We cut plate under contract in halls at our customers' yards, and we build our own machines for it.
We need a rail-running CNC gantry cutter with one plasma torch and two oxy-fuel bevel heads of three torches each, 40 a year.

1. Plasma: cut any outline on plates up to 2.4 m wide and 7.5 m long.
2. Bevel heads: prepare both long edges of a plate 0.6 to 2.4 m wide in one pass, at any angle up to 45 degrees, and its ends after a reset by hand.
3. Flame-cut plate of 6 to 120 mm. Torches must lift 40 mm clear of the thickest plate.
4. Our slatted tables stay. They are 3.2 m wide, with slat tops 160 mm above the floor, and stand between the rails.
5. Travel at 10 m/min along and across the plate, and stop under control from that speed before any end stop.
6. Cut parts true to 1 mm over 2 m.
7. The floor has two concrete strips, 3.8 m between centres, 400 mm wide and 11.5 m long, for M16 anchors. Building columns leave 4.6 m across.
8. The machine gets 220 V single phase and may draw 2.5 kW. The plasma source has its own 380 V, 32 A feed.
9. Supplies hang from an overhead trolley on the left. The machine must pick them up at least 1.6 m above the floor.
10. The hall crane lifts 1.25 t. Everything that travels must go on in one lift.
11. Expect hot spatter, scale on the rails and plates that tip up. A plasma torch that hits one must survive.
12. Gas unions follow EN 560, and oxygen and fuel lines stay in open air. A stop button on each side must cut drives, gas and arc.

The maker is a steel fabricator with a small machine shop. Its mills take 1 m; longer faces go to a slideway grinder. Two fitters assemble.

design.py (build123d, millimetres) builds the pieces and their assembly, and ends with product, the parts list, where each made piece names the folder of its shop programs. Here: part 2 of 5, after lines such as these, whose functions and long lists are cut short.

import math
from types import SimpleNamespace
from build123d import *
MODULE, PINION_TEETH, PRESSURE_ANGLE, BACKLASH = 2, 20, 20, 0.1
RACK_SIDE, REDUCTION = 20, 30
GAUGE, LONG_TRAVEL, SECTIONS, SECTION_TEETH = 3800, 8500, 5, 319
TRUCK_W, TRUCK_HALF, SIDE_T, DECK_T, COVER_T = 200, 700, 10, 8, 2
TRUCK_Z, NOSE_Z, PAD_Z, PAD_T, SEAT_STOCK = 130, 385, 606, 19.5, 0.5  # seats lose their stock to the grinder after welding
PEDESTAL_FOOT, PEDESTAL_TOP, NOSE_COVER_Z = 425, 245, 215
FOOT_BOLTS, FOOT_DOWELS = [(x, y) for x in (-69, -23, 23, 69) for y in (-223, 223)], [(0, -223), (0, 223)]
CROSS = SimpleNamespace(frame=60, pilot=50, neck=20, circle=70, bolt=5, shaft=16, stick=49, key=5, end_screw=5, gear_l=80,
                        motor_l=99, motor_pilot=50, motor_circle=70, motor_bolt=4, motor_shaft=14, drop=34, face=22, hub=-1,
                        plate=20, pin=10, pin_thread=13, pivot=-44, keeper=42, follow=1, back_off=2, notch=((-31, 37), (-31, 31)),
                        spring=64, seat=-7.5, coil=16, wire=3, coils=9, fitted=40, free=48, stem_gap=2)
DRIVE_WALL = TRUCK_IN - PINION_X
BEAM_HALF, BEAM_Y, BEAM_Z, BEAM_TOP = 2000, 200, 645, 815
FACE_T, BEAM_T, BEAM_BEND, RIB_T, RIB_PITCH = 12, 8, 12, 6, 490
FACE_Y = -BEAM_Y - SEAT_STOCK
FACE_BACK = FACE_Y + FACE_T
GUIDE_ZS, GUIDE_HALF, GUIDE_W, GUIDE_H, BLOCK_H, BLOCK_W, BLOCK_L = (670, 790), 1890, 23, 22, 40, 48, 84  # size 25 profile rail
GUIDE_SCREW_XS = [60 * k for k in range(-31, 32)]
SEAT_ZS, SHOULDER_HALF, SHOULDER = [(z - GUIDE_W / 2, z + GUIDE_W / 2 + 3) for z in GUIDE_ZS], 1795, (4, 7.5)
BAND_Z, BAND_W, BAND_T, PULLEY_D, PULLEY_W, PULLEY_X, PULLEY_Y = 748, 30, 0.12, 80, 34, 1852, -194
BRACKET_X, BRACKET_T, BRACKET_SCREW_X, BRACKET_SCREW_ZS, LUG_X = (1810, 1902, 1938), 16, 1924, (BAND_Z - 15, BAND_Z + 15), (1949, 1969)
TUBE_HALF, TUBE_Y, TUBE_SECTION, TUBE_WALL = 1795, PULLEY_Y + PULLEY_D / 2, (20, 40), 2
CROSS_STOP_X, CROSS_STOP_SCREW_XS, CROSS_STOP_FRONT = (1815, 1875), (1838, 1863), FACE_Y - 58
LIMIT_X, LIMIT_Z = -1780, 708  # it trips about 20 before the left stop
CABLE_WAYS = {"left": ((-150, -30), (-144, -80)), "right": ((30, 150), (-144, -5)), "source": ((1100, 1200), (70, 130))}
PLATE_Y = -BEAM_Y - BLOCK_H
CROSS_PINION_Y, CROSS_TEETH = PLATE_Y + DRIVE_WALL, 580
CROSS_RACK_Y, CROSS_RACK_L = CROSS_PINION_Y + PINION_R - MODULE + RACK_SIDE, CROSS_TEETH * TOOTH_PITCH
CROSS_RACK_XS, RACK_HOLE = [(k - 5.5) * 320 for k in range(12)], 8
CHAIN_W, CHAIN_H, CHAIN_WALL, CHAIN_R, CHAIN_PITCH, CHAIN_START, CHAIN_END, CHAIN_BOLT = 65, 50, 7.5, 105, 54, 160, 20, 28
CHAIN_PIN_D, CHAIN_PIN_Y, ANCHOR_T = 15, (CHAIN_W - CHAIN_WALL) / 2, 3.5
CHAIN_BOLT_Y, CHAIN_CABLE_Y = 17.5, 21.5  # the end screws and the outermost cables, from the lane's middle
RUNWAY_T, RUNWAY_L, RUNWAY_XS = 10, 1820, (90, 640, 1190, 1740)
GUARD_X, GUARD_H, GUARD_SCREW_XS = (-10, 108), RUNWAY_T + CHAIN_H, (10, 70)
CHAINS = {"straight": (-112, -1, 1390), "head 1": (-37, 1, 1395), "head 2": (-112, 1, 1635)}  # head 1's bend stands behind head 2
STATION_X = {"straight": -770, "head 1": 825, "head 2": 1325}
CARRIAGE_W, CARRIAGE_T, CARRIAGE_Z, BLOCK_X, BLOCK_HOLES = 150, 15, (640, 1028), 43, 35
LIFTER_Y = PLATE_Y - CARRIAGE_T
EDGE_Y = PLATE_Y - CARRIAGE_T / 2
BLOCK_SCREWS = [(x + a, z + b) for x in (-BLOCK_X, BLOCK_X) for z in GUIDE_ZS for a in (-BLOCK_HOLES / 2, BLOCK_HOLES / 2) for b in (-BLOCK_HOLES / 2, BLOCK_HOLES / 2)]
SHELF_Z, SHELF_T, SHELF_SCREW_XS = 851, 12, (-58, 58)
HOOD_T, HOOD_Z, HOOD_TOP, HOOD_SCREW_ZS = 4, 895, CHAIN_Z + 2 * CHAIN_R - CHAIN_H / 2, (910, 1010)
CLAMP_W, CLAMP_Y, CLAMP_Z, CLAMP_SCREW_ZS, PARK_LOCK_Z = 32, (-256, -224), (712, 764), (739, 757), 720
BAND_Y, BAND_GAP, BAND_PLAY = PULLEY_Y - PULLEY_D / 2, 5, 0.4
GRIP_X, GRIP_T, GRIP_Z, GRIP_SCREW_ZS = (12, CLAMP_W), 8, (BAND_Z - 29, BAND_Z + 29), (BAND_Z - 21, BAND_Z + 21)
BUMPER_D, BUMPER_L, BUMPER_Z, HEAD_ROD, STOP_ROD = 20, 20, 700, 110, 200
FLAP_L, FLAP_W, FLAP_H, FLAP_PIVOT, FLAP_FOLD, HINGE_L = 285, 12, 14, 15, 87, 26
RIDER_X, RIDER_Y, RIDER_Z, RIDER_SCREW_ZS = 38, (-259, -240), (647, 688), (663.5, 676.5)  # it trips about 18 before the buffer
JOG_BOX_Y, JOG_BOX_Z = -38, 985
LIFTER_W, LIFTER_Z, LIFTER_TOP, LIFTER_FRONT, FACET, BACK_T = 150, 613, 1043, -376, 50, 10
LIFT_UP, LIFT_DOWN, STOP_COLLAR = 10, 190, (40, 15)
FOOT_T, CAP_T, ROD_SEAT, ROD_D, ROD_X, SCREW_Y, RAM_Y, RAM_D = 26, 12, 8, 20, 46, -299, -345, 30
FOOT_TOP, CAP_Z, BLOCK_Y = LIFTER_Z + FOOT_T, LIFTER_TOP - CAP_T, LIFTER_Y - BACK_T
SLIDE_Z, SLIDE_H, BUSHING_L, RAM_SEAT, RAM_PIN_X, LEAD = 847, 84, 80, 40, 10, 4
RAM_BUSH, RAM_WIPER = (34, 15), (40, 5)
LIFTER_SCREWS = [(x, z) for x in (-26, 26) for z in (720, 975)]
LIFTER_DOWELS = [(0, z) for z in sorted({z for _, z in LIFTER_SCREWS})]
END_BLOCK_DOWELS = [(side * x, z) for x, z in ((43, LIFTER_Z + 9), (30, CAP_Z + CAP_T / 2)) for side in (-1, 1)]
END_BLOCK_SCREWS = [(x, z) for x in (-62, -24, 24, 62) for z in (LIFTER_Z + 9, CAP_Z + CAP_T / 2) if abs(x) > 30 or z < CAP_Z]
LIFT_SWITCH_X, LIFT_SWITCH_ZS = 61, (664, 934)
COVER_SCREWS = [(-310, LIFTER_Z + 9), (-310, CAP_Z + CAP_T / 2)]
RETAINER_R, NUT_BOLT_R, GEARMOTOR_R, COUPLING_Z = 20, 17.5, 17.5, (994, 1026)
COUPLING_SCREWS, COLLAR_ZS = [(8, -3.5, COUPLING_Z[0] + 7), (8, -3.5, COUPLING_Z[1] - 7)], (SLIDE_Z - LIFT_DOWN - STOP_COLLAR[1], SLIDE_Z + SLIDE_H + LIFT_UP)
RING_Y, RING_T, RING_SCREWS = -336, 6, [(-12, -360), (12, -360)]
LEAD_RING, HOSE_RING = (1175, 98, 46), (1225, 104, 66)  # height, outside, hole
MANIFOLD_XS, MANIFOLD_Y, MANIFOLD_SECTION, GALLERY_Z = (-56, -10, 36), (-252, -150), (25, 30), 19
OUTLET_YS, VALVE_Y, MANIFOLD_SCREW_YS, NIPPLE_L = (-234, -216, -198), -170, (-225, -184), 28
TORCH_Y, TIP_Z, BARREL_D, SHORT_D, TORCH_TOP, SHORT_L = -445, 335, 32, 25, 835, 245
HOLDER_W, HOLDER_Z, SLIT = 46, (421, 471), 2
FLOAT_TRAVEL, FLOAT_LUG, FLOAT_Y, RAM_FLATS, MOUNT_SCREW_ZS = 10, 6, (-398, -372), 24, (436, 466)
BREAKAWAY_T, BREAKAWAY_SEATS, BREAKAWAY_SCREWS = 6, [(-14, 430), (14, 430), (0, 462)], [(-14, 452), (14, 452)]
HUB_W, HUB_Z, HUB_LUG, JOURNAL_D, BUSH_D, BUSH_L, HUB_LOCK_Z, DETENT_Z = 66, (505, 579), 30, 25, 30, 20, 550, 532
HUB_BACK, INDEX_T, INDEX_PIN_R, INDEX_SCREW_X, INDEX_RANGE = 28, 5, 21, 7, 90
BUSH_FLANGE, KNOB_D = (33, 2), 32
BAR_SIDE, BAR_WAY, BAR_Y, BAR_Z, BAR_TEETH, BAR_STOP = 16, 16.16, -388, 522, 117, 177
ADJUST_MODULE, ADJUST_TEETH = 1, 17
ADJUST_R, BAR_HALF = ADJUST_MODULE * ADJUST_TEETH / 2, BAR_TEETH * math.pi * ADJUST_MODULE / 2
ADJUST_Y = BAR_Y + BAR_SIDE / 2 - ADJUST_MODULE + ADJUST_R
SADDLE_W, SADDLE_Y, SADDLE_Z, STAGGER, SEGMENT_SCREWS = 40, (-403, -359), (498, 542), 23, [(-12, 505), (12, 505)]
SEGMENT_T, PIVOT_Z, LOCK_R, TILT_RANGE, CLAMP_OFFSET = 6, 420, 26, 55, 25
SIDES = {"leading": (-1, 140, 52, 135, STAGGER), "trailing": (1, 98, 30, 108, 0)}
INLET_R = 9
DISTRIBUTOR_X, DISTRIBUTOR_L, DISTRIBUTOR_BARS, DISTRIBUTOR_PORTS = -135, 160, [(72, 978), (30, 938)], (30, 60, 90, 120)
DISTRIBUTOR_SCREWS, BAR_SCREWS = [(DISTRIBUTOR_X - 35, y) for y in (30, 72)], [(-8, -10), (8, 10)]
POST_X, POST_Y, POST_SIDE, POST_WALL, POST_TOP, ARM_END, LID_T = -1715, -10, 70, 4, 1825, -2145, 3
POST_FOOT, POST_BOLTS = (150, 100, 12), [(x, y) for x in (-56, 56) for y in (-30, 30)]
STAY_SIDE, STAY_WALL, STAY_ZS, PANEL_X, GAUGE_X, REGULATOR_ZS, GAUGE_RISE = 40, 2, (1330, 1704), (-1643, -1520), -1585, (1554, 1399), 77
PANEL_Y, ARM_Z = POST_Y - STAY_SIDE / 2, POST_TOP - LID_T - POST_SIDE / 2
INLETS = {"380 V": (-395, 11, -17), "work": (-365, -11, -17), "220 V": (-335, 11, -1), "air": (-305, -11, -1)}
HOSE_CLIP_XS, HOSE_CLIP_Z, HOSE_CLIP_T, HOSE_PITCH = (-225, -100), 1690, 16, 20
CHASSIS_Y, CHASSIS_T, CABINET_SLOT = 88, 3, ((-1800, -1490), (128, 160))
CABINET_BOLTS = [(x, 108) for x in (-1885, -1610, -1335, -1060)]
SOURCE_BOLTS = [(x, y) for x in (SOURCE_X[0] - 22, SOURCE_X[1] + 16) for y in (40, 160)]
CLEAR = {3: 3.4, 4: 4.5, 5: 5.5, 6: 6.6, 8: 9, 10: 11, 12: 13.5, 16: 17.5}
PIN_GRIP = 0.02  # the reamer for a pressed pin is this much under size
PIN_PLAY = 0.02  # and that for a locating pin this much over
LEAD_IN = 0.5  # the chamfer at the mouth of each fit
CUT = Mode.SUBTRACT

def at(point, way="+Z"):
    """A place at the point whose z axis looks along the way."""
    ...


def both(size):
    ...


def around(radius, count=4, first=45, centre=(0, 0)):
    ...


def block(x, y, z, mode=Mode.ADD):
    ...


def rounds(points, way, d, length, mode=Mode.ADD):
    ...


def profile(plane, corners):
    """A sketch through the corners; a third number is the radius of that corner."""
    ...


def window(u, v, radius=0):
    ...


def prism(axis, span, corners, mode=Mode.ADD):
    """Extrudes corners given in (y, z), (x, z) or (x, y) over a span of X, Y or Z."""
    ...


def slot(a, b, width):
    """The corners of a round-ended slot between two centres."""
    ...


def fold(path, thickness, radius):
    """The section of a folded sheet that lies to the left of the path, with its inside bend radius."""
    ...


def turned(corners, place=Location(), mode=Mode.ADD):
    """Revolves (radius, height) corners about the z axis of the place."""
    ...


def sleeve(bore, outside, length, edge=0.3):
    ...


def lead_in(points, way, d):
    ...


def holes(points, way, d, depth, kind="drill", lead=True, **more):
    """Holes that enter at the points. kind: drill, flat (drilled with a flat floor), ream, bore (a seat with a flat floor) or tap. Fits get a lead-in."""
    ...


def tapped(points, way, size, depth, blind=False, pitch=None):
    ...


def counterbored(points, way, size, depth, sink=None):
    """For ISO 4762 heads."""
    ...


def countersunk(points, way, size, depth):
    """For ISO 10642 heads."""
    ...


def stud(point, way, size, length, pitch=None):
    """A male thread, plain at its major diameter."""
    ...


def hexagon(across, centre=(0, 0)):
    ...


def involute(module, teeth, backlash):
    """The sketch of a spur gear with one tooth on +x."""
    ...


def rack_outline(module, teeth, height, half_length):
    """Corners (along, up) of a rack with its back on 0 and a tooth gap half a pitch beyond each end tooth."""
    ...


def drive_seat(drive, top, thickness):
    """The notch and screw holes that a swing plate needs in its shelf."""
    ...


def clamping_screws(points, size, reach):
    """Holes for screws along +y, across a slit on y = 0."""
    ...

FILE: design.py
# ---------------------------------------------------------------- beam

def make_beam_face():
    with BuildPart() as face:  # the welded beam is stress-relieved and straightened; it is too long for the mill, so its seats are cut on the slideway grinder
        span = (FACE_Y, FACE_BACK)
        prism("Y", span, window(both(BEAM_HALF), (BEAM_Z, BEAM_TOP)))
        for seat in SEAT_ZS:
            block(both(BEAM_HALF), (FACE_Y, -BEAM_Y), seat, CUT)
        for side in both(1):
            prism("Y", span, window((side * (BRACKET_X[0] - 8), side * (BRACKET_X[1] + 10)), (BAND_Z - 30, BAND_Z + 30), 1), CUT)
        tapped([(x, -BEAM_Y, z) for x in GUIDE_SCREW_XS for z in GUIDE_ZS], "+Y", 6, FACE_T - SEAT_STOCK)
        eights = [(x, z) for x in (*both(BRACKET_SCREW_X), sum(LUG_X) / 2) for z in BRACKET_SCREW_ZS] + [(side * x, BUMPER_Z) for side in both(1) for x in CROSS_STOP_SCREW_XS]
        tapped([(x, FACE_Y, z) for x, z in eights], "+Y", 8, FACE_T)
        tapped([(LIMIT_X, FACE_Y, LIMIT_Z)], "+Y", 18, FACE_T, pitch=1)
    return face.part


def make_rail_shoulder():
    with BuildPart() as strip:  # the guide rail's datum edge: stitch-welded along its lower side, and ground in one holding with the seats
        block(both(SHOULDER_HALF), (-SHOULDER[0], 0), (-SHOULDER[1], 0))
    return strip.part


def make_beam_top():
    with BuildPart() as top:
        span = (BEAM_TOP - BEAM_T, BEAM_TOP)
        prism("X", both(BEAM_HALF), fold([(BEAM_Y, BEAM_Z + BEAM_T), (BEAM_Y, BEAM_TOP), (FACE_BACK, BEAM_TOP)], BEAM_T, BEAM_BEND))
        for x, y in (CABINET_SLOT, *CABLE_WAYS.values()):
            prism("Z", span, window(x, y, 10), CUT)
        holes([(POST_X, POST_Y, BEAM_TOP)], "-Z", 60, BEAM_T)
        holes([(GAUGE / 2, BEAM_Y, 730)], "-Y", 22, BEAM_T, "tap", pitch=1, blind=False)  # far stop button
        sixes = [(x, CROSS_RACK_Y - RACK_HOLE) for x in CROSS_RACK_XS]
        sixes += [(hand * (CHAIN_START + x), lane) for lane, hand, _ in CHAINS.values() for x in RUNWAY_XS] + DISTRIBUTOR_SCREWS
        for size, spots in ((6, sixes), (8, CABINET_BOLTS + SOURCE_BOLTS + [(POST_X + x, POST_Y + y) for x, y in POST_BOLTS])):
            tapped([(x, y, BEAM_TOP) for x, y in spots], "-Z", size, BEAM_T)
    return top.part


def make_beam_bottom():
    with BuildPart() as bottom:
        span = (BEAM_Z, BEAM_Z + BEAM_T)
        prism("Z", span, window(both(BEAM_HALF), (FACE_BACK, BEAM_Y)))
        for x in both(GAUGE / 2):
            prism("Z", span, window((x - 70, x + 70), both(120), 15), CUT)
    return bottom.part


def beam_wall():
    front, back, low, high = FACE_BACK, BEAM_Y - BEAM_T, BEAM_Z + BEAM_T, BEAM_TOP - BEAM_T
    prism("X", both(RIB_T / 2), [(front, low), (back, low), (back, high, BEAM_BEND + 0.5), (front, high)])


def make_diaphragm():
    with BuildPart() as rib:
        beam_wall()
        front, low, high = TUBE_Y - TUBE_SECTION[0] / 2, BAND_Z - TUBE_SECTION[1] / 2 - 0.2, BAND_Z + TUBE_SECTION[1] / 2 + 0.2
        prism("X", both(RIB_T), [(-145, 680, 20), (160, 680, 20), (160, high, 20), (front, high, 2), (front, low, 2), (-145, low, 2)], CUT)
    return rib.part


def make_band_tube():
    with BuildPart() as tube:  # it leads the band's return run through the closed beam, from one pulley's window to the other's
        for inset, radius, mode in ((0, 1.5 * TUBE_WALL, Mode.ADD), (TUBE_WALL, 0.5 * TUBE_WALL, CUT)):
            prism("X", both(TUBE_HALF), window(*[both(side / 2 - inset) for side in TUBE_SECTION], radius), mode)
    return tube.part


def make_beam_end():
    with BuildPart() as end:
        beam_wall()
    return end.part


def make_beam_foot():
    with BuildPart() as foot:  # its underside is ground square to the rail seats
        span = (PAD_Z + PAD_T, BEAM_Z)
        prism("Z", span, window(both(TRUCK_W / 2), both(PEDESTAL_TOP), 2))
        prism("Z", span, window(both(70), both(120), 15), CUT)
        tapped([(x, y, span[0]) for x, y in FOOT_BOLTS], "+Z", 12, PAD_T)
        holes([(x, y, span[0]) for x, y in FOOT_DOWELS], "+Z", 10 + PIN_PLAY, PAD_T, "ream")
    return foot.part


def guide_section(play=0.0):
    half = [(0, GUIDE_W / 2 + play), (-11, GUIDE_W / 2 + play), (-13, GUIDE_W / 2 - 3 + play), (-15, GUIDE_W / 2 - 3 + play), (-17, GUIDE_W / 2 + play), (-GUIDE_H - play, GUIDE_W / 2 + play)]
    return half + [(y, -z) for y, z in half[::-1]]


def make_guide_rail():
    with BuildPart() as rail:
        prism("X", both(GUIDE_HALF), guide_section())
        counterbored([(x, -GUIDE_H, 0) for x in GUIDE_SCREW_XS], "+Y", 6, GUIDE_H, 9)
    return rail.part


def make_guide_block():
    with BuildPart() as runner:
        block(both(29), (-BLOCK_H, -5.5), both(BLOCK_W / 2))
        block(both(BLOCK_L / 2), (1.5 - BLOCK_H, -5.5), both(BLOCK_W / 2 - 1))
        prism("X", both(BLOCK_L), guide_section(0.03), CUT)
        tapped([(x, -BLOCK_H, z) for x in both(BLOCK_HOLES / 2) for z in both(BLOCK_HOLES / 2)], "+Y", 6, 10, True)
    return runner.part


def make_cross_rack():
    with BuildPart() as rack:
        prism("Z", (0, RACK_SIDE), [(along, -up) for along, up in rack_outline(MODULE, CROSS_TEETH, RACK_SIDE, CROSS_RACK_L / 2)])
        countersunk([(x, -RACK_HOLE, RACK_SIDE) for x in CROSS_RACK_XS], "-Z", 6, RACK_SIDE)
    return rack.part


def bracket_outline():
    return profile(Plane.XZ.offset(-PULLEY_Y - 12), window((BRACKET_X[0] - PULLEY_X, BRACKET_X[2] - PULLEY_X), both(29), 3))


def make_pulley_bracket():
    with BuildPart() as bracket:
        (inner, step, outer), back = (x - PULLEY_X for x in BRACKET_X), PULLEY_Y + 12
        extrude(bracket_outline(), back - LIFTER_Y)
        for span in ((LIFTER_Y, FACE_Y - BRACKET_T), (FACE_Y, back)):
            block((step, outer), span, both(30), CUT)
        prism("Y", (BAND_Y - 4, back), window((inner - 20, step - 6), both(PULLEY_W / 2 + 2.1), 9), CUT)
        for z in BRACKET_SCREW_ZS:  # the slots let the band be tensioned
            prism("Y", (LIFTER_Y, back), slot((BRACKET_SCREW_X - PULLEY_X - 5, z - BAND_Z), (BRACKET_SCREW_X - PULLEY_X + 5, z - BAND_Z), CLEAR[8]), CUT)
        holes([(0, PULLEY_Y, 29)], "-Z", 10 - PIN_GRIP, 58, "ream")
        tapped([(outer, FACE_Y - BRACKET_T / 2, 0)], "-X", 8, 24, True)
    return bracket.part


def make_tension_lug():
    with BuildPart() as lug:  # its screw draws the right bracket out: 1 N m gives 300 N in each strand
        block(LUG_X, (FACE_Y - BRACKET_T, FACE_Y), (BAND_Z - 25, BAND_Z + 25))
        holes([(sum(LUG_X) / 2, FACE_Y, z) for z in BRACKET_SCREW_ZS], "-Y", CLEAR[8], BRACKET_T)
        holes([(LUG_X[0], FACE_Y - BRACKET_T / 2, BAND_Z)], "+X", CLEAR[8], LUG_X[1] - LUG_X[0])
    return lug.part


def make_cross_stop():
    with BuildPart() as stop:
        block(CROSS_STOP_X, (CROSS_STOP_FRONT, FACE_Y), both(12.5))
        holes([(x, CROSS_STOP_FRONT, 0) for x in CROSS_STOP_SCREW_XS], "+Y", CLEAR[8], FACE_Y - CROSS_STOP_FRONT)
        tapped([(CROSS_STOP_X[0], EDGE_Y, 0)], "+X", 6, 12, True)
    return stop.part


def make_band_pulley():
    with BuildPart() as pulley:  # crowned, with seats for two 6000 bearings
        h, r, seat = PULLEY_W / 2, PULLEY_D / 2, 25.986 / 2  # M7
        half = [(11, h - 8), (seat, h - 8), (seat, h - 0.5), (seat + 0.5, h), (r - 0.6, h), (r - 0.1, h - 0.5), (r, h - 10)]
        turned(half + [(a, -b) for a, b in half[::-1]])
    return pulley.part


def make_pulley_washer():
    with BuildPart() as washer:
        turned(sleeve(10.1, 14, 2))
    return washer.part


def make_pulley_spacer():
    with BuildPart() as spacer:
        turned(sleeve(10.1, 14, PULLEY_W - 16))
    return spacer.part


def make_steel_band():
    with BuildPart() as band:  # its ends are lapped under the driven carriage's grip plate; it is drawn endless
        with BuildSketch():
            SlotCenterToCenter(2 * PULLEY_X, PULLEY_D + 2 * BAND_T)
            SlotCenterToCenter(2 * PULLEY_X, PULLEY_D, mode=CUT)
        extrude(amount=BAND_W / 2, both=True)
    return band.part


def make_cross_switch():
    with BuildPart() as switch:
        stud((0, 0, -30), "+Z", 18, 30 + FACE_Y - PLATE_Y - 4, 1)
        prism("Z", (0, 4), hexagon(24))
    return switch.part


def make_chain_runway():
    with BuildPart() as runway:
        block((0, RUNWAY_L), both(CHAIN_W / 2), (0, RUNWAY_T))
        countersunk([(x, 0, RUNWAY_T) for x in RUNWAY_XS], "-Z", 6, RUNWAY_T)
        tapped([(CHAIN_BOLT, y, RUNWAY_T) for y in both(CHAIN_BOLT_Y)], "-Z", 5, RUNWAY_T)
        tapped([(x, CHAIN_W / 2, RUNWAY_T / 2) for x in GUARD_SCREW_XS], "-Y", 4, 7, True)
    return runway.part


def make_chain_guard():
    with BuildPart() as guard:  # it keeps the chain's fixed end from the passing drive
        prism("Y", (CHAIN_W / 2, CHAIN_W / 2 + COVER_T), window(GUARD_X, (0.5, GUARD_H), 2))
        holes([(x, CHAIN_W / 2, RUNWAY_T / 2) for x in GUARD_SCREW_XS], "+Y", CLEAR[4], COVER_T)
    return guard.part


def chain_path(station):
    """Lengths of the lower and the upper run, and the place (x, z, degrees) at a distance along the chain."""
    _, hand, bend = CHAINS[station]
    lower, upper, arc = bend - CHAIN_START, bend - hand * STATION_X[station] - CHAIN_END, math.pi * CHAIN_R

    def place(s):
        a = min(max(s - lower, 0), arc) / CHAIN_R
        return min(s, lower) + CHAIN_R * math.sin(a) - max(s - lower - arc, 0), -CHAIN_R * math.cos(a) + CHAIN_R, math.degrees(a)
    return lower, upper, place


def chain_pins(station):
    lower, upper, place = chain_path(station)
    length = lower + upper + math.pi * CHAIN_R
    links = round(length / CHAIN_PITCH)
    return [place(k * length / links) for k in range(1, links)]


def chain_band(station, height, span, inset=0, mode=Mode.ADD):
    lower, upper, _ = chain_path(station)
    prism("Y", span, fold([(inset, -height / 2), (lower + CHAIN_R + height / 2, -height / 2), (lower + CHAIN_R + height / 2, 2 * CHAIN_R + height / 2),
                           (lower - upper + inset, 2 * CHAIN_R + height / 2)], height, CHAIN_R - height / 2 - 0.01), mode)


def make_drag_chain(station):
    with BuildPart() as chain:
        lower, upper, _ = chain_path(station)
        pins, wall = chain_pins(station), CHAIN_W / 2 - CHAIN_WALL
        for side in both(1):
            chain_band(station, CHAIN_H, (side * wall, side * CHAIN_W / 2))
        with Locations(*[Pos(x, 0, z) * Rot(0, -a, 0) * Pos(CHAIN_PITCH / 2 * (a in (0, 180)), 0, up) for x, z, a in pins[1:-2] for up in both(CHAIN_H / 2 - 5)]):
            Box(14, 2 * wall + 1, 2)
        x, z = lower - upper, 2 * CHAIN_R - CHAIN_H / 2
        block((x, x + 2 * CHAIN_BOLT), both(wall), (z, z + 3))
        holes([(x + CHAIN_BOLT, y, z) for y in both(CHAIN_BOLT_Y)], "+Z", CLEAR[4], 3)
        for y in both(CHAIN_PIN_Y):
            pin_row(station, y, 0.1, CUT)
    return chain.part


def make_chain_anchor():
    with BuildPart() as anchor:  # the chain's fixed end bracket
        block((0, 2 * CHAIN_BOLT), both(CHAIN_W / 2 - CHAIN_WALL - 0.05), (0, ANCHOR_T))
        countersunk([(CHAIN_BOLT, y, ANCHOR_T) for y in both(CHAIN_BOLT_Y)], "-Z", 5, ANCHOR_T)
    return anchor.part


def pin_row(station, y, play=0.0, mode=Mode.ADD):
    chain_band(station, 4 + play, (y - 0.5 - play, y + 0.5 + play), CHAIN_PITCH - play, mode)
    rounds([(x, y - CHAIN_WALL / 2, z) for x, z, _ in chain_pins(station)], "+Y", CHAIN_PIN_D + play, CHAIN_WALL, mode)


def make_chain_pins(station):
    with BuildPart() as pins:  # the pivot pins of one side as one string
        pin_row(station, 0)
    return pins.part


# ---------------------------------------------------------------- carriages

def carriage_plate():
    prism("Y", (LIFTER_Y, PLATE_Y), window(both(CARRIAGE_W / 2), CARRIAGE_Z, 2))
    counterbored([(x, LIFTER_Y, z) for x, z in BLOCK_SCREWS], "+Y", 6, CARRIAGE_T)
    tapped([(x, LIFTER_Y, z) for x, z in LIFTER_SCREWS], "+Y", 8, CARRIAGE_T)
    holes([(x, LIFTER_Y, z) for x, z in LIFTER_DOWELS], "+Y", 8 - PIN_GRIP, CARRIAGE_T, "ream")
    for x, way in ((-CARRIAGE_W / 2, "+X"), (CARRIAGE_W / 2, "-X")):
        tapped([(x, EDGE_Y, z) for z in HOOD_SCREW_ZS + CLAMP_SCREW_ZS * (x > 0)], way, 5, 11, True)
    tapped([(CARRIAGE_W / 2, EDGE_Y, z) for z in RIDER_SCREW_ZS], "-X", 4, 9, True)


def make_towed_plate():
    with BuildPart() as plate:  # its left edge takes the buffer rod or the buffer arm's hinge
        carriage_plate()
        tapped([(-CARRIAGE_W / 2, EDGE_Y, BUMPER_Z)], "+X", 6, 12, True)
        tapped([(-CARRIAGE_W / 2, EDGE_Y, z) for z in CLAMP_SCREW_ZS], "+X", 5, 11, True)
    return plate.part


def make_driven_plate():
    with BuildPart() as plate:
        carriage_plate()
        counterbored([(x, LIFTER_Y, SHELF_Z - SHELF_T / 2) for x in SHELF_SCREW_XS], "+Y", 6, CARRIAGE_T)
        tapped([(CROSS.spring, LIFTER_Y, SHELF_Z + CROSS.plate / 2)], "+Y", 10, CARRIAGE_T)
    return plate.part


def make_drive_shelf():
    with BuildPart() as shelf:
        prism("Z", (-SHELF_T, 0), window((-40, DRIVE_WALL), both(CARRIAGE_W / 2), 2))
        drive_seat(CROSS, 0, SHELF_T)
        tapped([(DRIVE_WALL, y, -SHELF_T / 2) for y in SHELF_SCREW_XS], "-X", 6, 13, True)
    return shelf.part


def carriage_hood(station):
    with BuildPart() as hood:
        lane, hand, _ = CHAINS[station]
        x, span = CARRIAGE_W / 2 + HOOD_T, (HOOD_TOP - HOOD_T, HOOD_TOP)
        prism("Y", (LIFTER_Y, lane + CHAIN_W / 2 + 3), fold([(x, HOOD_Z), (x, HOOD_TOP), (-x, HOOD_TOP), (-x, HOOD_Z)], HOOD_T, 4))
        for side, way in ((-x, "+X"), (x, "-X")):
            holes([(side, EDGE_Y, z) for z in HOOD_SCREW_ZS], way, CLEAR[5], HOOD_T)
        tapped([(hand * (CHAIN_END + CHAIN_BOLT), lane + y, HOOD_TOP) for y in both(CHAIN_BOLT_Y)], "-Z", 4, HOOD_T)
        if station == "straight":
            prism("Z", span, window((-34, 48), (CROSS_PINION_Y - 36, CROSS_PINION_Y + 36), 6), CUT)
            prism("Z", span, window((20, 62), (lane - 26, lane + 26), 10), CUT)
        else:
            holes([(a, y, HOOD_TOP) for a in MANIFOLD_XS for y in MANIFOLD_SCREW_YS], "-Z", CLEAR[5], HOOD_T)
        if station == "head 1":
            tapped([(-x, JOG_BOX_Y + y, JOG_BOX_Z) for y in both(24)], "+X", 4, HOOD_T)
    return hood.part


def make_driven_hood():
    return carriage_hood("straight")


def make_long_hood():
    return carriage_hood("head 1")


def make_short_hood():
    return carriage_hood("head 2")


def make_jog_box():
    with BuildPart() as box:
        x = -CARRIAGE_W / 2 - HOOD_T
        prism("X", (x - 44, x), window((JOG_BOX_Y - 33, JOG_BOX_Y + 33), (JOG_BOX_Z - 28, JOG_BOX_Z + 58), 5))
        block((x - 34, x - 16), (JOG_BOX_Y - 34, JOG_BOX_Y - 31), (JOG_BOX_Z + 14, JOG_BOX_Z + 48), CUT)
        counterbored([(x - 44, JOG_BOX_Y + y, JOG_BOX_Z) for y in both(24)], "+X", 4, 44, 38)
    return box.part


def make_band_clamp():
    with BuildPart() as clamp:  # the upper hand screw ties the head to the band, the lower one parks it on the beam; a freed band runs clear
        x, jaw = CLAMP_W / 2, BAND_Y + BAND_PLAY
        prism("X", (0, CLAMP_W), window(CLAMP_Y, CLAMP_Z, 2))
        block((0, CLAMP_W), (jaw - BAND_GAP, jaw), (BAND_Z - BAND_W / 2 - 1, CLAMP_Z[1]), CUT)
        counterbored([(CLAMP_W, EDGE_Y, z) for z in CLAMP_SCREW_ZS], "-X", 5, CLAMP_W)
        tapped([(x, CLAMP_Y[0], BAND_Z)], "+Y", 8, jaw - BAND_GAP - CLAMP_Y[0])
        holes([(x, CLAMP_Y[0], PARK_LOCK_Z)], "+Y", CLEAR[6], 18)
        tapped([(x, CLAMP_Y[1], PARK_LOCK_Z)], "-Y", 6, CLAMP_Y[1] - CLAMP_Y[0] - 18)
    return clamp.part


def grip_outline():
    return profile(Plane.XZ.offset(BAND_T - BAND_Y), window((0, CLAMP_W), GRIP_Z, 2))


def make_band_grip():
    with BuildPart() as grip:  # two screws draw the grip plate onto the band's lapped ends
        extrude(grip_outline(), BAND_Y - BAND_T - CLAMP_Y[0])
        block((0, GRIP_X[0]), (PLATE_Y, BAND_Y), GRIP_Z, CUT)
        counterbored([(CLAMP_W, EDGE_Y, z) for z in CLAMP_SCREW_ZS], "-X", 5, CLAMP_W)
        holes([(sum(GRIP_X) / 2, BAND_Y - BAND_T, z) for z in GRIP_SCREW_ZS], "-Y", CLEAR[6], BAND_Y - BAND_T - CLAMP_Y[0])
    return grip.part


def make_grip_plate():
    with BuildPart() as plate:
        prism("Y", (BAND_Y, BAND_Y + GRIP_T), window(GRIP_X, GRIP_Z, 2))
        tapped([(sum(GRIP_X) / 2, BAND_Y, z) for z in GRIP_SCREW_ZS], "+Y", 6, GRIP_T)
    return plate.part


def make_buffer_arm():
    with BuildPart() as arm:  # the pivot is the origin; it is lifted to park the heads close, and drops back as they are drawn apart
        r = FLAP_H / 2
        prism("Y", both(FLAP_W / 2), [(-FLAP_L, -r), (r, -r, r - 0.01), (r, r, r - 0.01), (-FLAP_L, r)])
        holes([(0, FLAP_W / 2, 0)], "-Y", 8.05, FLAP_W, "ream")
        tapped([(-FLAP_L, 0, 0)], "+X", 6, 12, True)
    return arm.part


def hinge_outline():
    return profile(Plane.XZ.offset(-FLAP_W / 2), window((FLAP_PIVOT - HINGE_L, FLAP_PIVOT), (-FLAP_H / 2 - 4, CLAMP_Z[1] - BUMPER_Z), 2))


def make_arm_hinge():
    with BuildPart() as hinge:  # the arm lies on its ledge and butts against its wall, which leans so that the arm cannot pass upright
        r, top, lean = FLAP_H / 2, CLAMP_Z[1] - BUMPER_Z + 5, math.radians(FLAP_FOLD)
        wall = lambda z: (r + 0.05) / math.sin(lean) - z / math.tan(lean)
        extrude(hinge_outline(), 2 * FLAP_W)
        prism("Y", both(FLAP_W / 2), [(-HINGE_L, -r), (wall(-r), -r, 5), (wall(top), top), (-HINGE_L, top)], CUT)
        tapped([(0, -FLAP_W / 2, 0)], "-Y", 6, FLAP_W)
        counterbored([(FLAP_PIVOT - 12, 0, z - BUMPER_Z) for z in CLAMP_SCREW_ZS], "+X", 5, 12, 8)
    return hinge.part


def make_switch_bracket():
    with BuildPart() as bracket:
        prism("Y", RIDER_Y, fold([(0, RIDER_SCREW_ZS[1] + 6), (0, RIDER_Z[0]), (RIDER_X + 10, RIDER_Z[0])], 3, 3))
        prism("Z", (RIDER_Z[0], RIDER_Z[1]), window((-5, 15), (RIDER_Y[0] - 5, LIFTER_Y), 2), CUT)
        holes([(0, EDGE_Y, z) for z in RIDER_SCREW_ZS], "+X", CLEAR[4], 3)
        tapped([(RIDER_X, sum(RIDER_Y) / 2, RIDER_Z[0])], "+Z", 12, 3, pitch=1)
    return bracket.part


def make_carriage_switch():
    with BuildPart() as switch:  # it looks up at the buffer rod or arm of whatever stands next to the right
        stud((0, 0, -9), "+Z", 12, 9 + RIDER_Z[1] - RIDER_Z[0], 1)
        prism("Z", (-4, 0), hexagon(17))
    return switch.part


# ---------------------------------------------------------------- lifters

def lifter_outline(inset, radius):
    """The four corners of the lifter's faceted front in plan, from its right side round to its left."""
    x, y, c = LIFTER_W / 2 - inset, LIFTER_FRONT + inset, inset * math.tan(math.pi / 8)
    return [(x, LIFTER_FRONT + FACET + c, radius), (LIFTER_W / 2 - FACET - c, y, radius), (FACET - LIFTER_W / 2 + c, y, radius), (-x, LIFTER_FRONT + FACET + c, radius)]


def make_lifter_cover():
    with BuildPart() as cover:
        path = [(LIFTER_W / 2, LIFTER_Y - 1), *[c[:2] for c in lifter_outline(0, 0)], (-LIFTER_W / 2, LIFTER_Y - 1)]
        prism("Z", (LIFTER_Z, LIFTER_TOP), fold(path[::-1], COVER_T, 2))
        for x, way in ((-LIFTER_W / 2, "+X"), (LIFTER_W / 2, "-X")):
            holes([(x, y, z) for y, z in COVER_SCREWS], way, CLEAR[4], COVER_T)
    return cover.part


def make_lifter_back():
    with BuildPart() as back:
        prism("Y", (BLOCK_Y, LIFTER_Y), window(both(LIFTER_W / 2 - COVER_T - 0.2), (LIFTER_Z, LIFTER_TOP), 1))
        holes([(x, LIFTER_Y, z) for x, z in LIFTER_SCREWS], "-Y", CLEAR[8], BACK_T)
        holes([(CROSS.spring, LIFTER_Y, SHELF_Z + CROSS.plate / 2)], "-Y", CLEAR[6], BACK_T)  # the key's way to the cross drive's preload screw
        counterbored([(x, LIFTER_Y, z) for x, z in END_BLOCK_SCREWS], "-Y", 5, BACK_T)
        for d, spots in ((8, LIFTER_DOWELS), (5, END_BLOCK_DOWELS)):
            holes([(x, LIFTER_Y, z) for x, z in spots], "-Y", d + PIN_PLAY, BACK_T, "ream")
        tapped([(LIFT_SWITCH_X + x, LIFTER_Y, z) for x in both(6) for z in LIFT_SWITCH_ZS], "-Y", 3, BACK_T)
    return back.part


def end_block(low, high, seat_z, seat_way):
    x = LIFTER_W / 2 - COVER_T
    outline = lifter_outline(COVER_T, 8)
    prism("Z", (low, high), [(x, BLOCK_Y, 1), *[(a, b + 0.3, r) for a, b, r in outline], (-x, BLOCK_Y, 1)])
    holes([(a, SCREW_Y, seat_z) for a in both(ROD_X)], seat_way, ROD_D + 0.02, ROD_SEAT, "bore")
    tapped([(a, BLOCK_Y, z) for a, z in END_BLOCK_SCREWS if low < z < high], "-Y", 5, 13, True)
    holes([(a, BLOCK_Y, z) for a, z in END_BLOCK_DOWELS if low < z < high], "-Y", 5 - PIN_GRIP, 8, "ream", blind=True)
    for side, way in ((-x, "+X"), (x, "-X")):
        tapped([(side, y, z) for y, z in COVER_SCREWS if low < z < high], way, 4, 10, True)


def make_lifter_foot():
    with BuildPart() as foot:
        end_block(LIFTER_Z, FOOT_TOP, FOOT_TOP, "-Z")
        holes([(0, SCREW_Y, FOOT_TOP)], "-Z", 28, 16, "bore")  # two 6001 bearings
        holes([(0, SCREW_Y, FOOT_TOP)], "-Z", 24, FOOT_T)
        holes([(0, RAM_Y, FOOT_TOP)], "-Z", RAM_D + 1, FOOT_T, "flat")
        holes([(0, RAM_Y, FOOT_TOP)], "-Z", RAM_BUSH[0] - 0.04, RAM_BUSH[1], "bore")  # the ram's guide bush
        holes([(0, RAM_Y, LIFTER_Z)], "+Z", RAM_WIPER[0] - 0.04, RAM_WIPER[1], "bore")  # and its wiper
        tapped([(x, y, FOOT_TOP) for x, y in around(RETAINER_R, 2, 0, (0, SCREW_Y))], "-Z", 4, 9, True)
    return foot.part


def make_lifter_cap():
    with BuildPart() as cap:
        end_block(CAP_Z, LIFTER_TOP, CAP_Z, "+Z")
        holes([(0, SCREW_Y, LIFTER_TOP)], "-Z", 25.03, CAP_T, "bore")  # the gearmotor's pilot
        holes([(x, y, CAP_Z) for x, y in around(GEARMOTOR_R, centre=(0, SCREW_Y))], "+Z", CLEAR[4], CAP_T)
        holes([(42, -274, CAP_Z)], "+Z", 8, CAP_T)  # the switches' cable
        tapped([(x, y, CAP_Z) for x, y in RING_SCREWS], "+Z", 6, CAP_T)
    return cap.part

def make_bearing_retainer():
    with BuildPart() as retainer:
        prism("Z", (0, 3), window(both(RETAINER_R + 7), both(18), 6))
        holes([(0, 0, 3)], "-Z", 24, 3)
        holes([(x, 0, 3) for x in both(RETAINER_R)], "-Z", CLEAR[4], 3)
    return retainer.part


def make_guide_rod():
    with BuildPart() as rod:
        turned(sleeve(0, ROD_D, CAP_Z - FOOT_TOP + 2 * ROD_SEAT - 0.5, 1))
    return rod.part


def make_lifter_slide():
    with BuildPart() as slide:
        top, x = SLIDE_Z + SLIDE_H, LIFTER_W / 2 - 6
        prism("Z", (SLIDE_Z, top), [(x, BLOCK_Y - 11, 3), *lifter_outline(6, 8), (-x, BLOCK_Y - 11, 3)])
        holes([(a, SCREW_Y, SLIDE_Z) for a in both(ROD_X)], "+Z", 31.97, BUSHING_L, "bore")  # LM20LUU ball bushings, pressed in to the floor
        holes([(a, SCREW_Y, SLIDE_Z) for a in both(ROD_X)], "+Z", 24.5, SLIDE_H)
        holes([(0, SCREW_Y, SLIDE_Z)], "+Z", 24.5, SLIDE_H)
        holes([(0, RAM_Y, SLIDE_Z)], "+Z", RAM_D + 0.03, RAM_SEAT, "bore")
        holes([(0, RAM_Y, SLIDE_Z)], "+Z", CLEAR[10], SLIDE_H)
        holes([(RAM_PIN_X, RAM_Y, SLIDE_Z + RAM_SEAT)], "+Z", 5 + PIN_PLAY, 10, "ream", blind=True)  # the dowel that clocks the ram
        tapped([(a, b, SLIDE_Z) for a, b in around(NUT_BOLT_R, centre=(0, SCREW_Y))], "+Z", 4, 10, True)
    return slide.part


def make_lead_screw():
    with BuildPart() as screw:  # Tr16x4
        turned([(0, LIFTER_Z + 6), (6, LIFTER_Z + 6), (6, FOOT_TOP), (8, FOOT_TOP), (8, COUPLING_Z[0] - 4), (4, COUPLING_Z[0] - 4), (4, COUPLING_Z[0] + 14), (0, COUPLING_Z[0] + 14)])
        stud((0, 0, LIFTER_Z + 6), "-Z", 12, 21, 1)
    return screw.part


def make_lead_nut():
    with BuildPart() as nut:
        turned([(8.03, -8), (22, -8), (22, 0), (12, 0), (12, 28), (8.03, 28)])
        holes([(x, y, -8) for x, y in around(NUT_BOLT_R)], "+Z", CLEAR[4], 8)
    return nut.part


def make_screw_sleeve():
    with BuildPart() as spacer:
        turned(sleeve(12.1, 16.5, FOOT_T - 15))
    return spacer.part


def make_gearmotor_case():
    with BuildPart() as case:
        turned([(4.05, -2), (12.5, -2), (12.5, 0), (21, 0), (21, 40), (20, 40), (20, 92), (17, 92), (17, 106, 3), (0, 106), (0, 90), (4.05, 90), (4.05, 84), (12.5, 84), (12.5, 44), (4.05, 44)])
        tapped([(x, y, 0) for x, y in around(GEARMOTOR_R)], "+Z", 4, 9, True)
    return case.part


def make_gearmotor_shaft():
    with BuildPart() as shaft:
        turned([(0, -31), (4, -31), (4, 44.1), (12, 44.1), (12, 83.9), (4, 83.9), (4, 89.9), (0, 89.9)])
    return shaft.part


def make_shaft_coupling():
    with BuildPart() as coupling:
        turned([(r, z + COUPLING_Z[0]) for r, z in sleeve(8, 25, COUPLING_Z[1] - COUPLING_Z[0])])
        block((0, 13), both(0.5), COUPLING_Z, CUT)
        clamping_screws(COUPLING_SCREWS, 3, 11)
    return coupling.part


def make_stop_collar():
    with BuildPart() as collar:
        d, h = STOP_COLLAR
        turned(sleeve(ROD_D + 0.05, d, h, 0.5))
        tapped([(0, -d / 2, h / 2)], "+Y", 6, (d - ROD_D) / 2 + 1)
    return collar.part


def make_lift_switch():
    with BuildPart() as switch:
        block(both(10), (BLOCK_Y - 8, BLOCK_Y), both(16))
        counterbored([(x, BLOCK_Y - 8, 0) for x in both(6)], "+Y", 3, 8)
    return switch.part


def hose_ring(ring):
    with BuildPart() as bracket:
        height, outside, hole = ring
        prism("X", both(23), fold([(RING_Y - 36, LIFTER_TOP), (RING_Y, LIFTER_TOP), (RING_Y, height)], RING_T, 6))
        rounds([(0, RING_Y, height)], "-Y", outside, RING_T)
        holes([(0, RING_Y, height)], "-Y", hole, RING_T)
        holes([(x, y, LIFTER_TOP) for x, y in RING_SCREWS], "+Z", CLEAR[6], RING_T)
    return bracket.part


def make_lead_ring():
    return hose_ring(LEAD_RING)


def make_hose_ring():
    return hose_ring(HOSE_RING)


def ram(corners):
    top, r = SLIDE_Z + RAM_SEAT, RAM_D / 2
    turned([*corners, (r, top - 1), (r - 1, top), (0, top)])
    tapped([(0, 0, top)], "-Z", 10, 20, True)
    holes([(RAM_PIN_X, 0, top)], "-Z", 5 - PIN_GRIP, 8, "ream", blind=True)


def make_straight_ram():
    with BuildPart() as bar:
        ram([(0, HOLDER_Z[0]), (RAM_D / 2 - 1, HOLDER_Z[0]), (RAM_D / 2, HOLDER_Z[0] + 1)])
        for side in both(1):  # flats for the torch mount and its screws
            block(both(RAM_D), (side * RAM_FLATS / 2, side * RAM_D), (HOLDER_Z[0], HOLDER_Z[1] + FLOAT_TRAVEL + FLOAT_LUG), CUT)
        holes([(0, RAM_FLATS / 2, z) for z in MOUNT_SCREW_ZS], "-Y", CLEAR[6], RAM_FLATS)
    return bar.part


def make_swivel_ram():
    with BuildPart() as bar:
        r, low, high = JOURNAL_D / 2 - 0.02, HUB_Z[0] - 0.1, HUB_Z[1] + 0.1
        ram([(0, low), (r - 0.5, low), (r, low + 0.5), (r, high), (RAM_D / 2, high)])
        tapped([(x, 0, low) for x in both(INDEX_SCREW_X)], "+Z", 5, 13, True)
        for x, y in around(r, 4, -90)[:3]:  # the detent's seats, along and across the rails
            holes([(x, y, DETENT_Z)], Vector(-x, -y, 0).normalized(), 3, 2, blind=True)
    return bar.part


# ---------------------------------------------------------------- torches and bevel heads

def split_seat(y, d, z, width, side):
    """A seat for a round barrel, slit toward one end, with the screw that draws it shut."""
    holes([(0, y, z[0])], "+Z", d + 0.03, z[1] - z[0], "bore")
    lead_in([(0, y, z[1])], "-Z", d + 0.03)
    block(both(SLIT / 2), (y, y + side * (d / 2 + 17)), z, CUT)
    holes([(width / 2, y + side * (d / 2 + 8), sum(z) / 2)], "-X", CLEAR[6], width / 2 - SLIT / 2)
    tapped([(-width / 2, y + side * (d / 2 + 8), sum(z) / 2)], "+X", 6, width / 2 - SLIT / 2)


def mount_pins(play, mode):
    rounds([(x, sum(FLOAT_Y) / 2, HOLDER_Z[0]) for x in both(12)], "+Z", 8 + play, HOLDER_Z[1] - HOLDER_Z[0] + FLOAT_TRAVEL, mode)


def make_mount_body():
    with BuildPart() as body:  # the torch rides up on its two pins when it touches the plate, and works the switch inside
        back, way = RAM_Y - RAM_FLATS / 2, (HOLDER_Z[0], HOLDER_Z[1] + FLOAT_TRAVEL)
        prism("Z", (way[0] - FLOAT_LUG, way[1] + FLOAT_LUG), window(both(HOLDER_W / 2), (FLOAT_Y[0] + 4, back), 3))
        block(both(HOLDER_W), (FLOAT_Y[0], FLOAT_Y[1] + 0.2), way, CUT)
        mount_pins(0, Mode.ADD)
        tapped([(0, back, z) for z in MOUNT_SCREW_ZS], "-Y", 6, 12, True)
    return body.part


def make_mount_magnet():
    with BuildPart() as slider:  # three domes seat the breakaway plate, which lets go at about 85 N on the tip and opens the same circuit
        prism("Z", HOLDER_Z, window(both(HOLDER_W / 2), FLOAT_Y, 3))
        with Locations(*[(x, FLOAT_Y[0] + 2, z) for x, z in BREAKAWAY_SEATS]):
            Sphere(4)
        mount_pins(0.05, CUT)
    return slider.part


def make_breakaway_plate():
    with BuildPart() as plate:
        prism("Y", (FLOAT_Y[0] - BREAKAWAY_T, FLOAT_Y[0]), window(both(HOLDER_W / 2), HOLDER_Z, 3))
        holes([(x, FLOAT_Y[0], z) for x, z in BREAKAWAY_SEATS], "-Y", 7, BREAKAWAY_T)
        countersunk([(x, FLOAT_Y[0], z) for x, z in BREAKAWAY_SCREWS], "-Y", 5, BREAKAWAY_T)
    return plate.part


def make_torch_holder():
    with BuildPart() as holder:
        back = FLOAT_Y[0] - BREAKAWAY_T
        prism("Z", HOLDER_Z, window(both(HOLDER_W / 2), (TORCH_Y - BARREL_D / 2 - 16, back), 4))
        split_seat(TORCH_Y, BARREL_D, HOLDER_Z, HOLDER_W, -1)
        tapped([(x, back, z) for x, z in BREAKAWAY_SCREWS], "-Y", 5, 13, True)
    return holder.part


def make_plasma_torch():
    with BuildPart() as torch:
        r = BARREL_D / 2
        turned([(0, 85), (r, 85), (r, 400), (13, 410), (13, 450), (0, 450)])
    return torch.part


def make_plasma_cap():
    with BuildPart() as cap:
        turned([(0, 0), (4, 0), (12, 16), (12, 30), (18, 34), (18, 52), (21, 54), (21, 85), (0, 85)])
    return cap.part


def flame_torch(barrel, length):
    """Tip at the origin; three valves and three flashback arrestors at the top."""
    r, valves = barrel / 2, length - 85
    turned([(0, 0), (3, 0), (7, 30), (7, 44), (r - 2, 44), (r - 2, 62), (r, 62), (r, valves), (18, valves + 2), (18, valves + 28), (0, valves + 28)])
    for x, y in around(INLET_R, 3, 90):
        turned([(0, valves + 27), (7, valves + 27), (7, length - 16), (5.5, length - 14), (5.5, length), (0, length)], Pos(x, y))
    for way in ("+X", "-X", "-Y"):
        turned([(0, 0), (4, 0), (4, 24), (9, 24), (9, 32, 2), (0, 32)], at((0, 0, valves + 15), way))


def make_middle_torch():
    with BuildPart() as torch:
        flame_torch(BARREL_D, TORCH_TOP - TIP_Z)
    return torch.part


def make_side_torch():
    with BuildPart() as torch:
        flame_torch(SHORT_D, SHORT_L)
    return torch.part


def make_swivel_hub():
    with BuildPart() as hub:
        x, lug, neck, end = HUB_W / 2, HOLDER_W / 2, SADDLE_Y[0] - 7, TORCH_Y - BARREL_D / 2 - 16
        half = [(x, RAM_Y + HUB_BACK, 10), (x, neck + 7, 3), (lug, neck, 12), (lug, end, 4)]
        prism("Z", HUB_Z, half + [(-a, b, r) for a, b, r in half[::-1]])
        block(both(x), (end, neck - 8), (HUB_Z[0] + HUB_LUG, HUB_Z[1]), CUT)
        holes([(0, RAM_Y, HUB_Z[0])], "+Z", BUSH_D, HUB_Z[1] - HUB_Z[0], "bore", lead=False)
        for z, way, inward in ((HUB_Z[0], "+Z", 1), (HUB_Z[1], "-Z", -1)):  # each bush is pressed in to its flange
            holes([(0, RAM_Y, z)], way, BUSH_FLANGE[0] + 0.5, BUSH_FLANGE[1], "bore", lead=False)
            lead_in([(0, RAM_Y, z + inward * BUSH_FLANGE[1])], way, BUSH_D)
        split_seat(TORCH_Y, BARREL_D, (HUB_Z[0], HUB_Z[0] + HUB_LUG), HOLDER_W, -1)
        prism("X", both(x), window((BAR_Y - BAR_WAY / 2, BAR_Y + BAR_WAY / 2), (BAR_Z - BAR_WAY / 2, BAR_Z + BAR_WAY / 2)), CUT)
        tapped([(0, BAR_Y, HUB_Z[0])], "+Z", 6, BAR_Z - BAR_SIDE / 2 - HUB_Z[0])
        tapped([(x, RAM_Y, DETENT_Z)], "-X", 8, x - BUSH_D / 2 + 0.7)
        tapped([(0, RAM_Y + HUB_BACK, HUB_LOCK_Z)], "-Y", 8, HUB_BACK - BUSH_D / 2 + 0.7)
        holes([(0, RAM_Y - INDEX_PIN_R, HUB_Z[0])], "+Z", 5 - PIN_GRIP, 10, "ream", blind=True)
    return hub.part


def make_swivel_bush():
    with BuildPart() as bush:
        r, seat, rim, neck = JOURNAL_D / 2 + 0.01, BUSH_D / 2 + 0.02, BUSH_FLANGE[0] / 2, BUSH_L - BUSH_FLANGE[1]
        turned([(r, 0), (seat - LEAD_IN, 0), (seat, LEAD_IN), (seat, neck), (rim, neck), (rim, BUSH_L), (r + LEAD_IN, BUSH_L), (r, BUSH_L - LEAD_IN)])
    return bush.part


def make_ball_plunger():
    with BuildPart() as plunger:  # the ball is drawn pushed back to the journal's face
        stud((0, 0, 1), "+Z", 8, 16)
        with Locations((0, 0, 2.25)):
            Sphere(2.25)
        prism("Z", (14, 17), hexagon(4), CUT)
    return plunger.part


def make_index_plate():
    with BuildPart() as plate:  # the two ends of its half rim stop the hub's pin a quarter turn each way
        rounds([(0, 0, 0)], "-Z", 54, INDEX_T)
        prism("Z", (-INDEX_T, 0), window(both(30), (-30, 2.5)), CUT)
        rounds([(0, 0, 0)], "-Z", 2 * INDEX_PIN_R - 6, INDEX_T)
        holes([(x, 0, 0) for x in both(INDEX_SCREW_X)], "-Z", CLEAR[5], INDEX_T)
    return plate.part


def make_crossbar():
    with BuildPart() as bar:
        prism("Z", both(BAR_SIDE / 2), [(along, up - BAR_SIDE / 2) for along, up in rack_outline(ADJUST_MODULE, BAR_TEETH, BAR_SIDE, BAR_HALF)])
        for x in both(1):  # lead-ins for the square ways
            for z in both(1):
                prism("Y", both(BAR_SIDE), [(x * BAR_HALF, z * (BAR_SIDE / 2 - 1)), (x * BAR_HALF, z * BAR_SIDE / 2), (x * (BAR_HALF - 1), z * BAR_SIDE / 2)], CUT)
            prism("Z", both(BAR_SIDE), [(x * BAR_HALF, 1 - BAR_SIDE / 2), (x * BAR_HALF, -BAR_SIDE / 2), (x * (BAR_HALF - 1), -BAR_SIDE / 2)], CUT)
        tapped([(x, -2, BAR_SIDE / 2) for x in both(BAR_STOP)], "-Z", 4, BAR_SIDE)
    return bar.part


def offset_slide(lead):
    with BuildPart() as slide:
        gap = BAR_WAY / 2
        prism("Z", SADDLE_Z, window(both(SADDLE_W / 2), (SADDLE_Y[0] - lead, SADDLE_Y[1]), 3))
        prism("X", both(SADDLE_W / 2), window((BAR_Y - gap, BAR_Y + gap), (BAR_Z - gap, BAR_Z + gap)), CUT)
        holes([(0, ADJUST_Y, SADDLE_Z[0])], "+Z", 2 * (ADJUST_R + ADJUST_MODULE) + 0.2, BAR_Z + 11 - SADDLE_Z[0], "bore")
        holes([(0, ADJUST_Y, SADDLE_Z[0])], "+Z", 8.05, SADDLE_Z[1] - SADDLE_Z[0], "ream", lead=False)
        tapped([(0, BAR_Y - 2, SADDLE_Z[0])], "+Z", 5, BAR_Z - gap - SADDLE_Z[0])
        tapped([(x, SADDLE_Y[0] - lead, z) for x, z in SEGMENT_SCREWS], "+Y", 5, 9, True)
    return slide.part


def make_leading_slide():
    return offset_slide(STAGGER)


def make_trailing_slide():
    return offset_slide(0)


def make_adjusting_pinion():
    with BuildPart() as spindle:
        extrude(Plane.XY.offset(BAR_Z - 7) * involute(ADJUST_MODULE, ADJUST_TEETH, BACKLASH), 17.9)
        turned([(0, BAR_Z), (4, BAR_Z), (4, SADDLE_Z[1] + 17.5), (3.5, SADDLE_Z[1] + 18), (0, SADDLE_Z[1] + 18)])
    return spindle.part


def make_adjusting_knob():
    with BuildPart() as knob:  # its rim is knurled
        r = KNOB_D / 2
        turned([(4.02 + LEAD_IN, 0), (10, 0), (10, 9), (r - 1, 10), (r, 11), (r, 20), (r - 1, 21), (4.02, 21), (4.02, LEAD_IN)])
        tapped([(10, 0, 5)], "-X", 4, 6.5)
    return knob.part


def angle_segment(hand):
    with BuildPart() as segment:  # the pivot is the origin; a tick every 5 degrees
        top, edge = SEGMENT_SCREWS[0][1] + 9 - PIVOT_Z, LOCK_R + 17
        prism("Y", (-SEGMENT_T, 0), [(hand * a, b, r) for a, b, r in ((20, top, 4), (-20, top, 4), (-20, 24, 20), (-edge, 0, 12), (-edge, -edge, edge - 14), (14, -edge, 8), (20, 0, 20))])
        holes([(0, -SEGMENT_T, 0)], "+Y", 8.05, SEGMENT_T, "ream")
        holes([(x, -SEGMENT_T, z - PIVOT_Z) for x, z in SEGMENT_SCREWS], "+Y", CLEAR[5], SEGMENT_T)
        with BuildSketch(Plane.XZ):
            SlotArc(Edge.make_three_point_arc(*[(-hand * LOCK_R * math.sin(a), -LOCK_R * math.cos(a)) for a in (0, math.radians(TILT_RANGE / 2), math.radians(TILT_RANGE))]), 6.2)
        extrude(amount=SEGMENT_T, mode=CUT)
        for a, b in segment_ticks(hand):
            across = (Vector(*b) - Vector(*a)).normalized().rotate(Axis.Z, 90) * 0.1
            prism("Y", (-SEGMENT_T, 0.3 - SEGMENT_T), [(p[0] + s * across.X, p[1] + s * across.Y) for p, s in ((a, 1), (b, 1), (b, -1), (a, -1))], CUT)
    return segment.part


def segment_ticks(hand):
    return [[(-hand * r * math.sin(math.radians(a)), -r * math.cos(math.radians(a))) for r in (LOCK_R + (7 if a % 15 == 0 else 10), LOCK_R + 15)] for a in range(0, TILT_RANGE + 1, 5)]


def make_leading_segment():
    return angle_segment(SIDES["leading"][0])


def make_trailing_segment():
    return angle_segment(SIDES["trailing"][0])


def make_torch_clamp():
    with BuildPart() as clamp:  # the pivot is the origin, the torch lies along z
        z = (-LOCK_R - 7, 11)
        prism("Z", z, window(both(18), (-CLAMP_OFFSET - SHORT_D / 2 - 16, 0), 4))
        split_seat(-CLAMP_OFFSET, SHORT_D, z, 36, -1)
        holes([(0, 0, 0)], "-Y", 8 - PIN_GRIP, CLAMP_OFFSET - SHORT_D / 2 + 1, "ream")
        tapped([(0, 0, -LOCK_R)], "-Y", 6, CLAMP_OFFSET - SHORT_D / 2 + 1)
    return clamp.part


# ---------------------------------------------------------------- gas

def make_manifold():
    with BuildPart() as manifold:  # one gas from its valve to three torches; degreased for oxygen and leak-tested
        w, h = MANIFOLD_SECTION
        block(both(w / 2), MANIFOLD_Y, (0, h))
        holes([(0, MANIFOLD_Y[0], GALLERY_Z)], "+Y", 8, VALVE_Y - MANIFOLD_Y[0] + 9, blind=True)
        tapped([(0, MANIFOLD_Y[0], GALLERY_Z)], "+Y", 10, 9, True, 1)
        tapped([(0, y, h) for y in (*OUTLET_YS, VALVE_Y)], "-Z", 10, h - GALLERY_Z, pitch=1)
        tapped([(0, y, 0) for y in MANIFOLD_SCREW_YS], "+Z", 5, 9, True)
    return manifold.part


def make_distributor_bar():
    with BuildPart() as bar:  # degreased for oxygen and leak-tested
        w, h = MANIFOLD_SECTION
        block((0, DISTRIBUTOR_L), both(w / 2), both(h / 2))
        for x, way in ((0, "+X"), (DISTRIBUTOR_L, "-X")):
            holes([(x, 0, 0)], way, 8, DISTRIBUTOR_L / 2)
            tapped([(x, 0, 0)], way, 10, 10, True, 1)
        tapped([(x, 0, -h / 2) for x in DISTRIBUTOR_PORTS], "+Z", 10, h / 2, pitch=1)
        tapped([(0, y, z) for y, z in BAR_SCREWS], "+X", 4, 9, True)
    return bar.part


def make_distributor_bracket():
    with BuildPart() as bracket:
        prism("Y", (8, 94), fold([(DISTRIBUTOR_X - 55, BEAM_TOP), (DISTRIBUTOR_X, BEAM_TOP), (DISTRIBUTOR_X, 1002)], 4, 4))
        holes([(x, y, BEAM_TOP) for x, y in DISTRIBUTOR_SCREWS], "+Z", CLEAR[6], 4)
        holes([(DISTRIBUTOR_X, y, z) for y, z in DISTRIBUTOR_BARS], "-X", 15, 4)
        holes([(DISTRIBUTOR_X, y + a, z + b) for y, z in DISTRIBUTOR_BARS for a, b in BAR_SCREWS], "-X", CLEAR[4], 4)
    return bracket.part


def make_hose_nipple(fuel=False):
    with BuildPart() as nipple:
        stud((0, 0, 0), "-Z", 10, 6, 1)
        prism("Z", (0, 9), hexagon(12))
        if fuel:  # the notch of a left-hand union, EN 560
            turned([(6.1, 4.5), (8, 3), (8, 6)], mode=CUT)
        rounds([(0, 0, 9)], "+Z", 11, NIPPLE_L - 9)
        rounds([(0, 0, -6)], "+Z", 6, NIPPLE_L + 6, CUT)
    return nipple.part


def make_port_plug():
    with BuildPart() as plug:
        stud((0, 0, 0), "-Z", 10, 6, 1)
        prism("Z", (0, 5), hexagon(13))
    return plug.part


def make_solenoid_valve():
    with BuildPart() as valve:
        stud((0, 0, 0), "-Z", 10, 6, 1)
        prism("Z", (0, 20), hexagon(22))
        turned([(0, 20), (16, 20), (16, 58, 3), (6, 58), (6, 66), (0, 66)])
        block(both(7), (10, 19), (32, 48))  # plug
    return valve.part


# ---------------------------------------------------------------- post and gas panel

def square_tube(axis, span, side, wall, centre):
    u, v = centre
    prism(axis, span, window((u - side / 2, u + side / 2), (v - side / 2, v + side / 2), 1.5 * wall))
    prism(axis, span, window((u - side / 2 + wall, u + side / 2 - wall), (v - side / 2 + wall, v + side / 2 - wall), 0.5 * wall), CUT)


def make_post():
    with BuildPart() as post:
        square_tube("Z", (BEAM_TOP + POST_FOOT[2], POST_TOP - LID_T), POST_SIDE, POST_WALL, (0, 0))
        holes([(-POST_SIDE / 2, 0, ARM_Z)], "+X", 56, POST_WALL)
        tapped([(0, POST_SIDE / 2, HOSE_CLIP_Z)], "-Y", 4, POST_WALL)
    return post.part


def make_post_arm():
    with BuildPart() as arm:
        square_tube("X", (ARM_END + LID_T - POST_X, -POST_SIDE / 2), POST_SIDE, POST_WALL, (0, 0))
        tapped([(x, POST_SIDE / 2, z) for x, z, _ in INLETS.values()], "-Y", 20, POST_WALL, pitch=1.5)
        tapped([(x, POST_SIDE / 2, 0) for x in HOSE_CLIP_XS], "-Y", 4, POST_WALL)
    return arm.part


def make_post_lid():
    with BuildPart() as lid:
        prism("Z", (0, LID_T), window(both(POST_SIDE / 2), both(POST_SIDE / 2), 1.5 * POST_WALL))
    return lid.part


def make_hose_clip():
    with BuildPart() as clip:
        prism("X", both(8), window((0, HOSE_CLIP_T), both(HOSE_PITCH - 1), 2))
        rounds([(-8, HOSE_CLIP_T / 2, z) for z in both(HOSE_PITCH / 2)], "+X", 12, 16, CUT)
        holes([(0, 0, 0)], "+Y", CLEAR[4], HOSE_CLIP_T)
    return clip.part


def make_post_foot():
    with BuildPart() as foot:
        w, d, t = POST_FOOT
        prism("Z", (0, t), window(both(w / 2), both(d / 2), 6))
        holes([(0, 0, t)], "-Z", 56, t)
        holes([(x, y, t) for x, y in POST_BOLTS], "-Z", CLEAR[8], t)
    return foot.part


def make_panel_stay():
    with BuildPart() as stay:
        square_tube("X", (POST_SIDE / 2, PANEL_X[1] - POST_X), STAY_SIDE, STAY_WALL, (0, 0))
    return stay.part


def make_gas_panel():
    with BuildPart() as panel:
        left, right, back = PANEL_X[0] - GAUGE_X, PANEL_X[1] - GAUGE_X, PANEL_Y + 17
        prism("Z", (STAY_ZS[0] + STAY_SIDE / 2, STAY_ZS[1] - STAY_SIDE / 2), fold([(left, back), (left, PANEL_Y + 2), (right, PANEL_Y + 2), (right, back)], COVER_T, 2))
        holes([(0, PANEL_Y + 2, z) for z in REGULATOR_ZS], "+Y", 31, COVER_T)
        holes([(0, PANEL_Y + 2, z + GAUGE_RISE) for z in REGULATOR_ZS], "+Y", 15, COVER_T)
    return panel.part
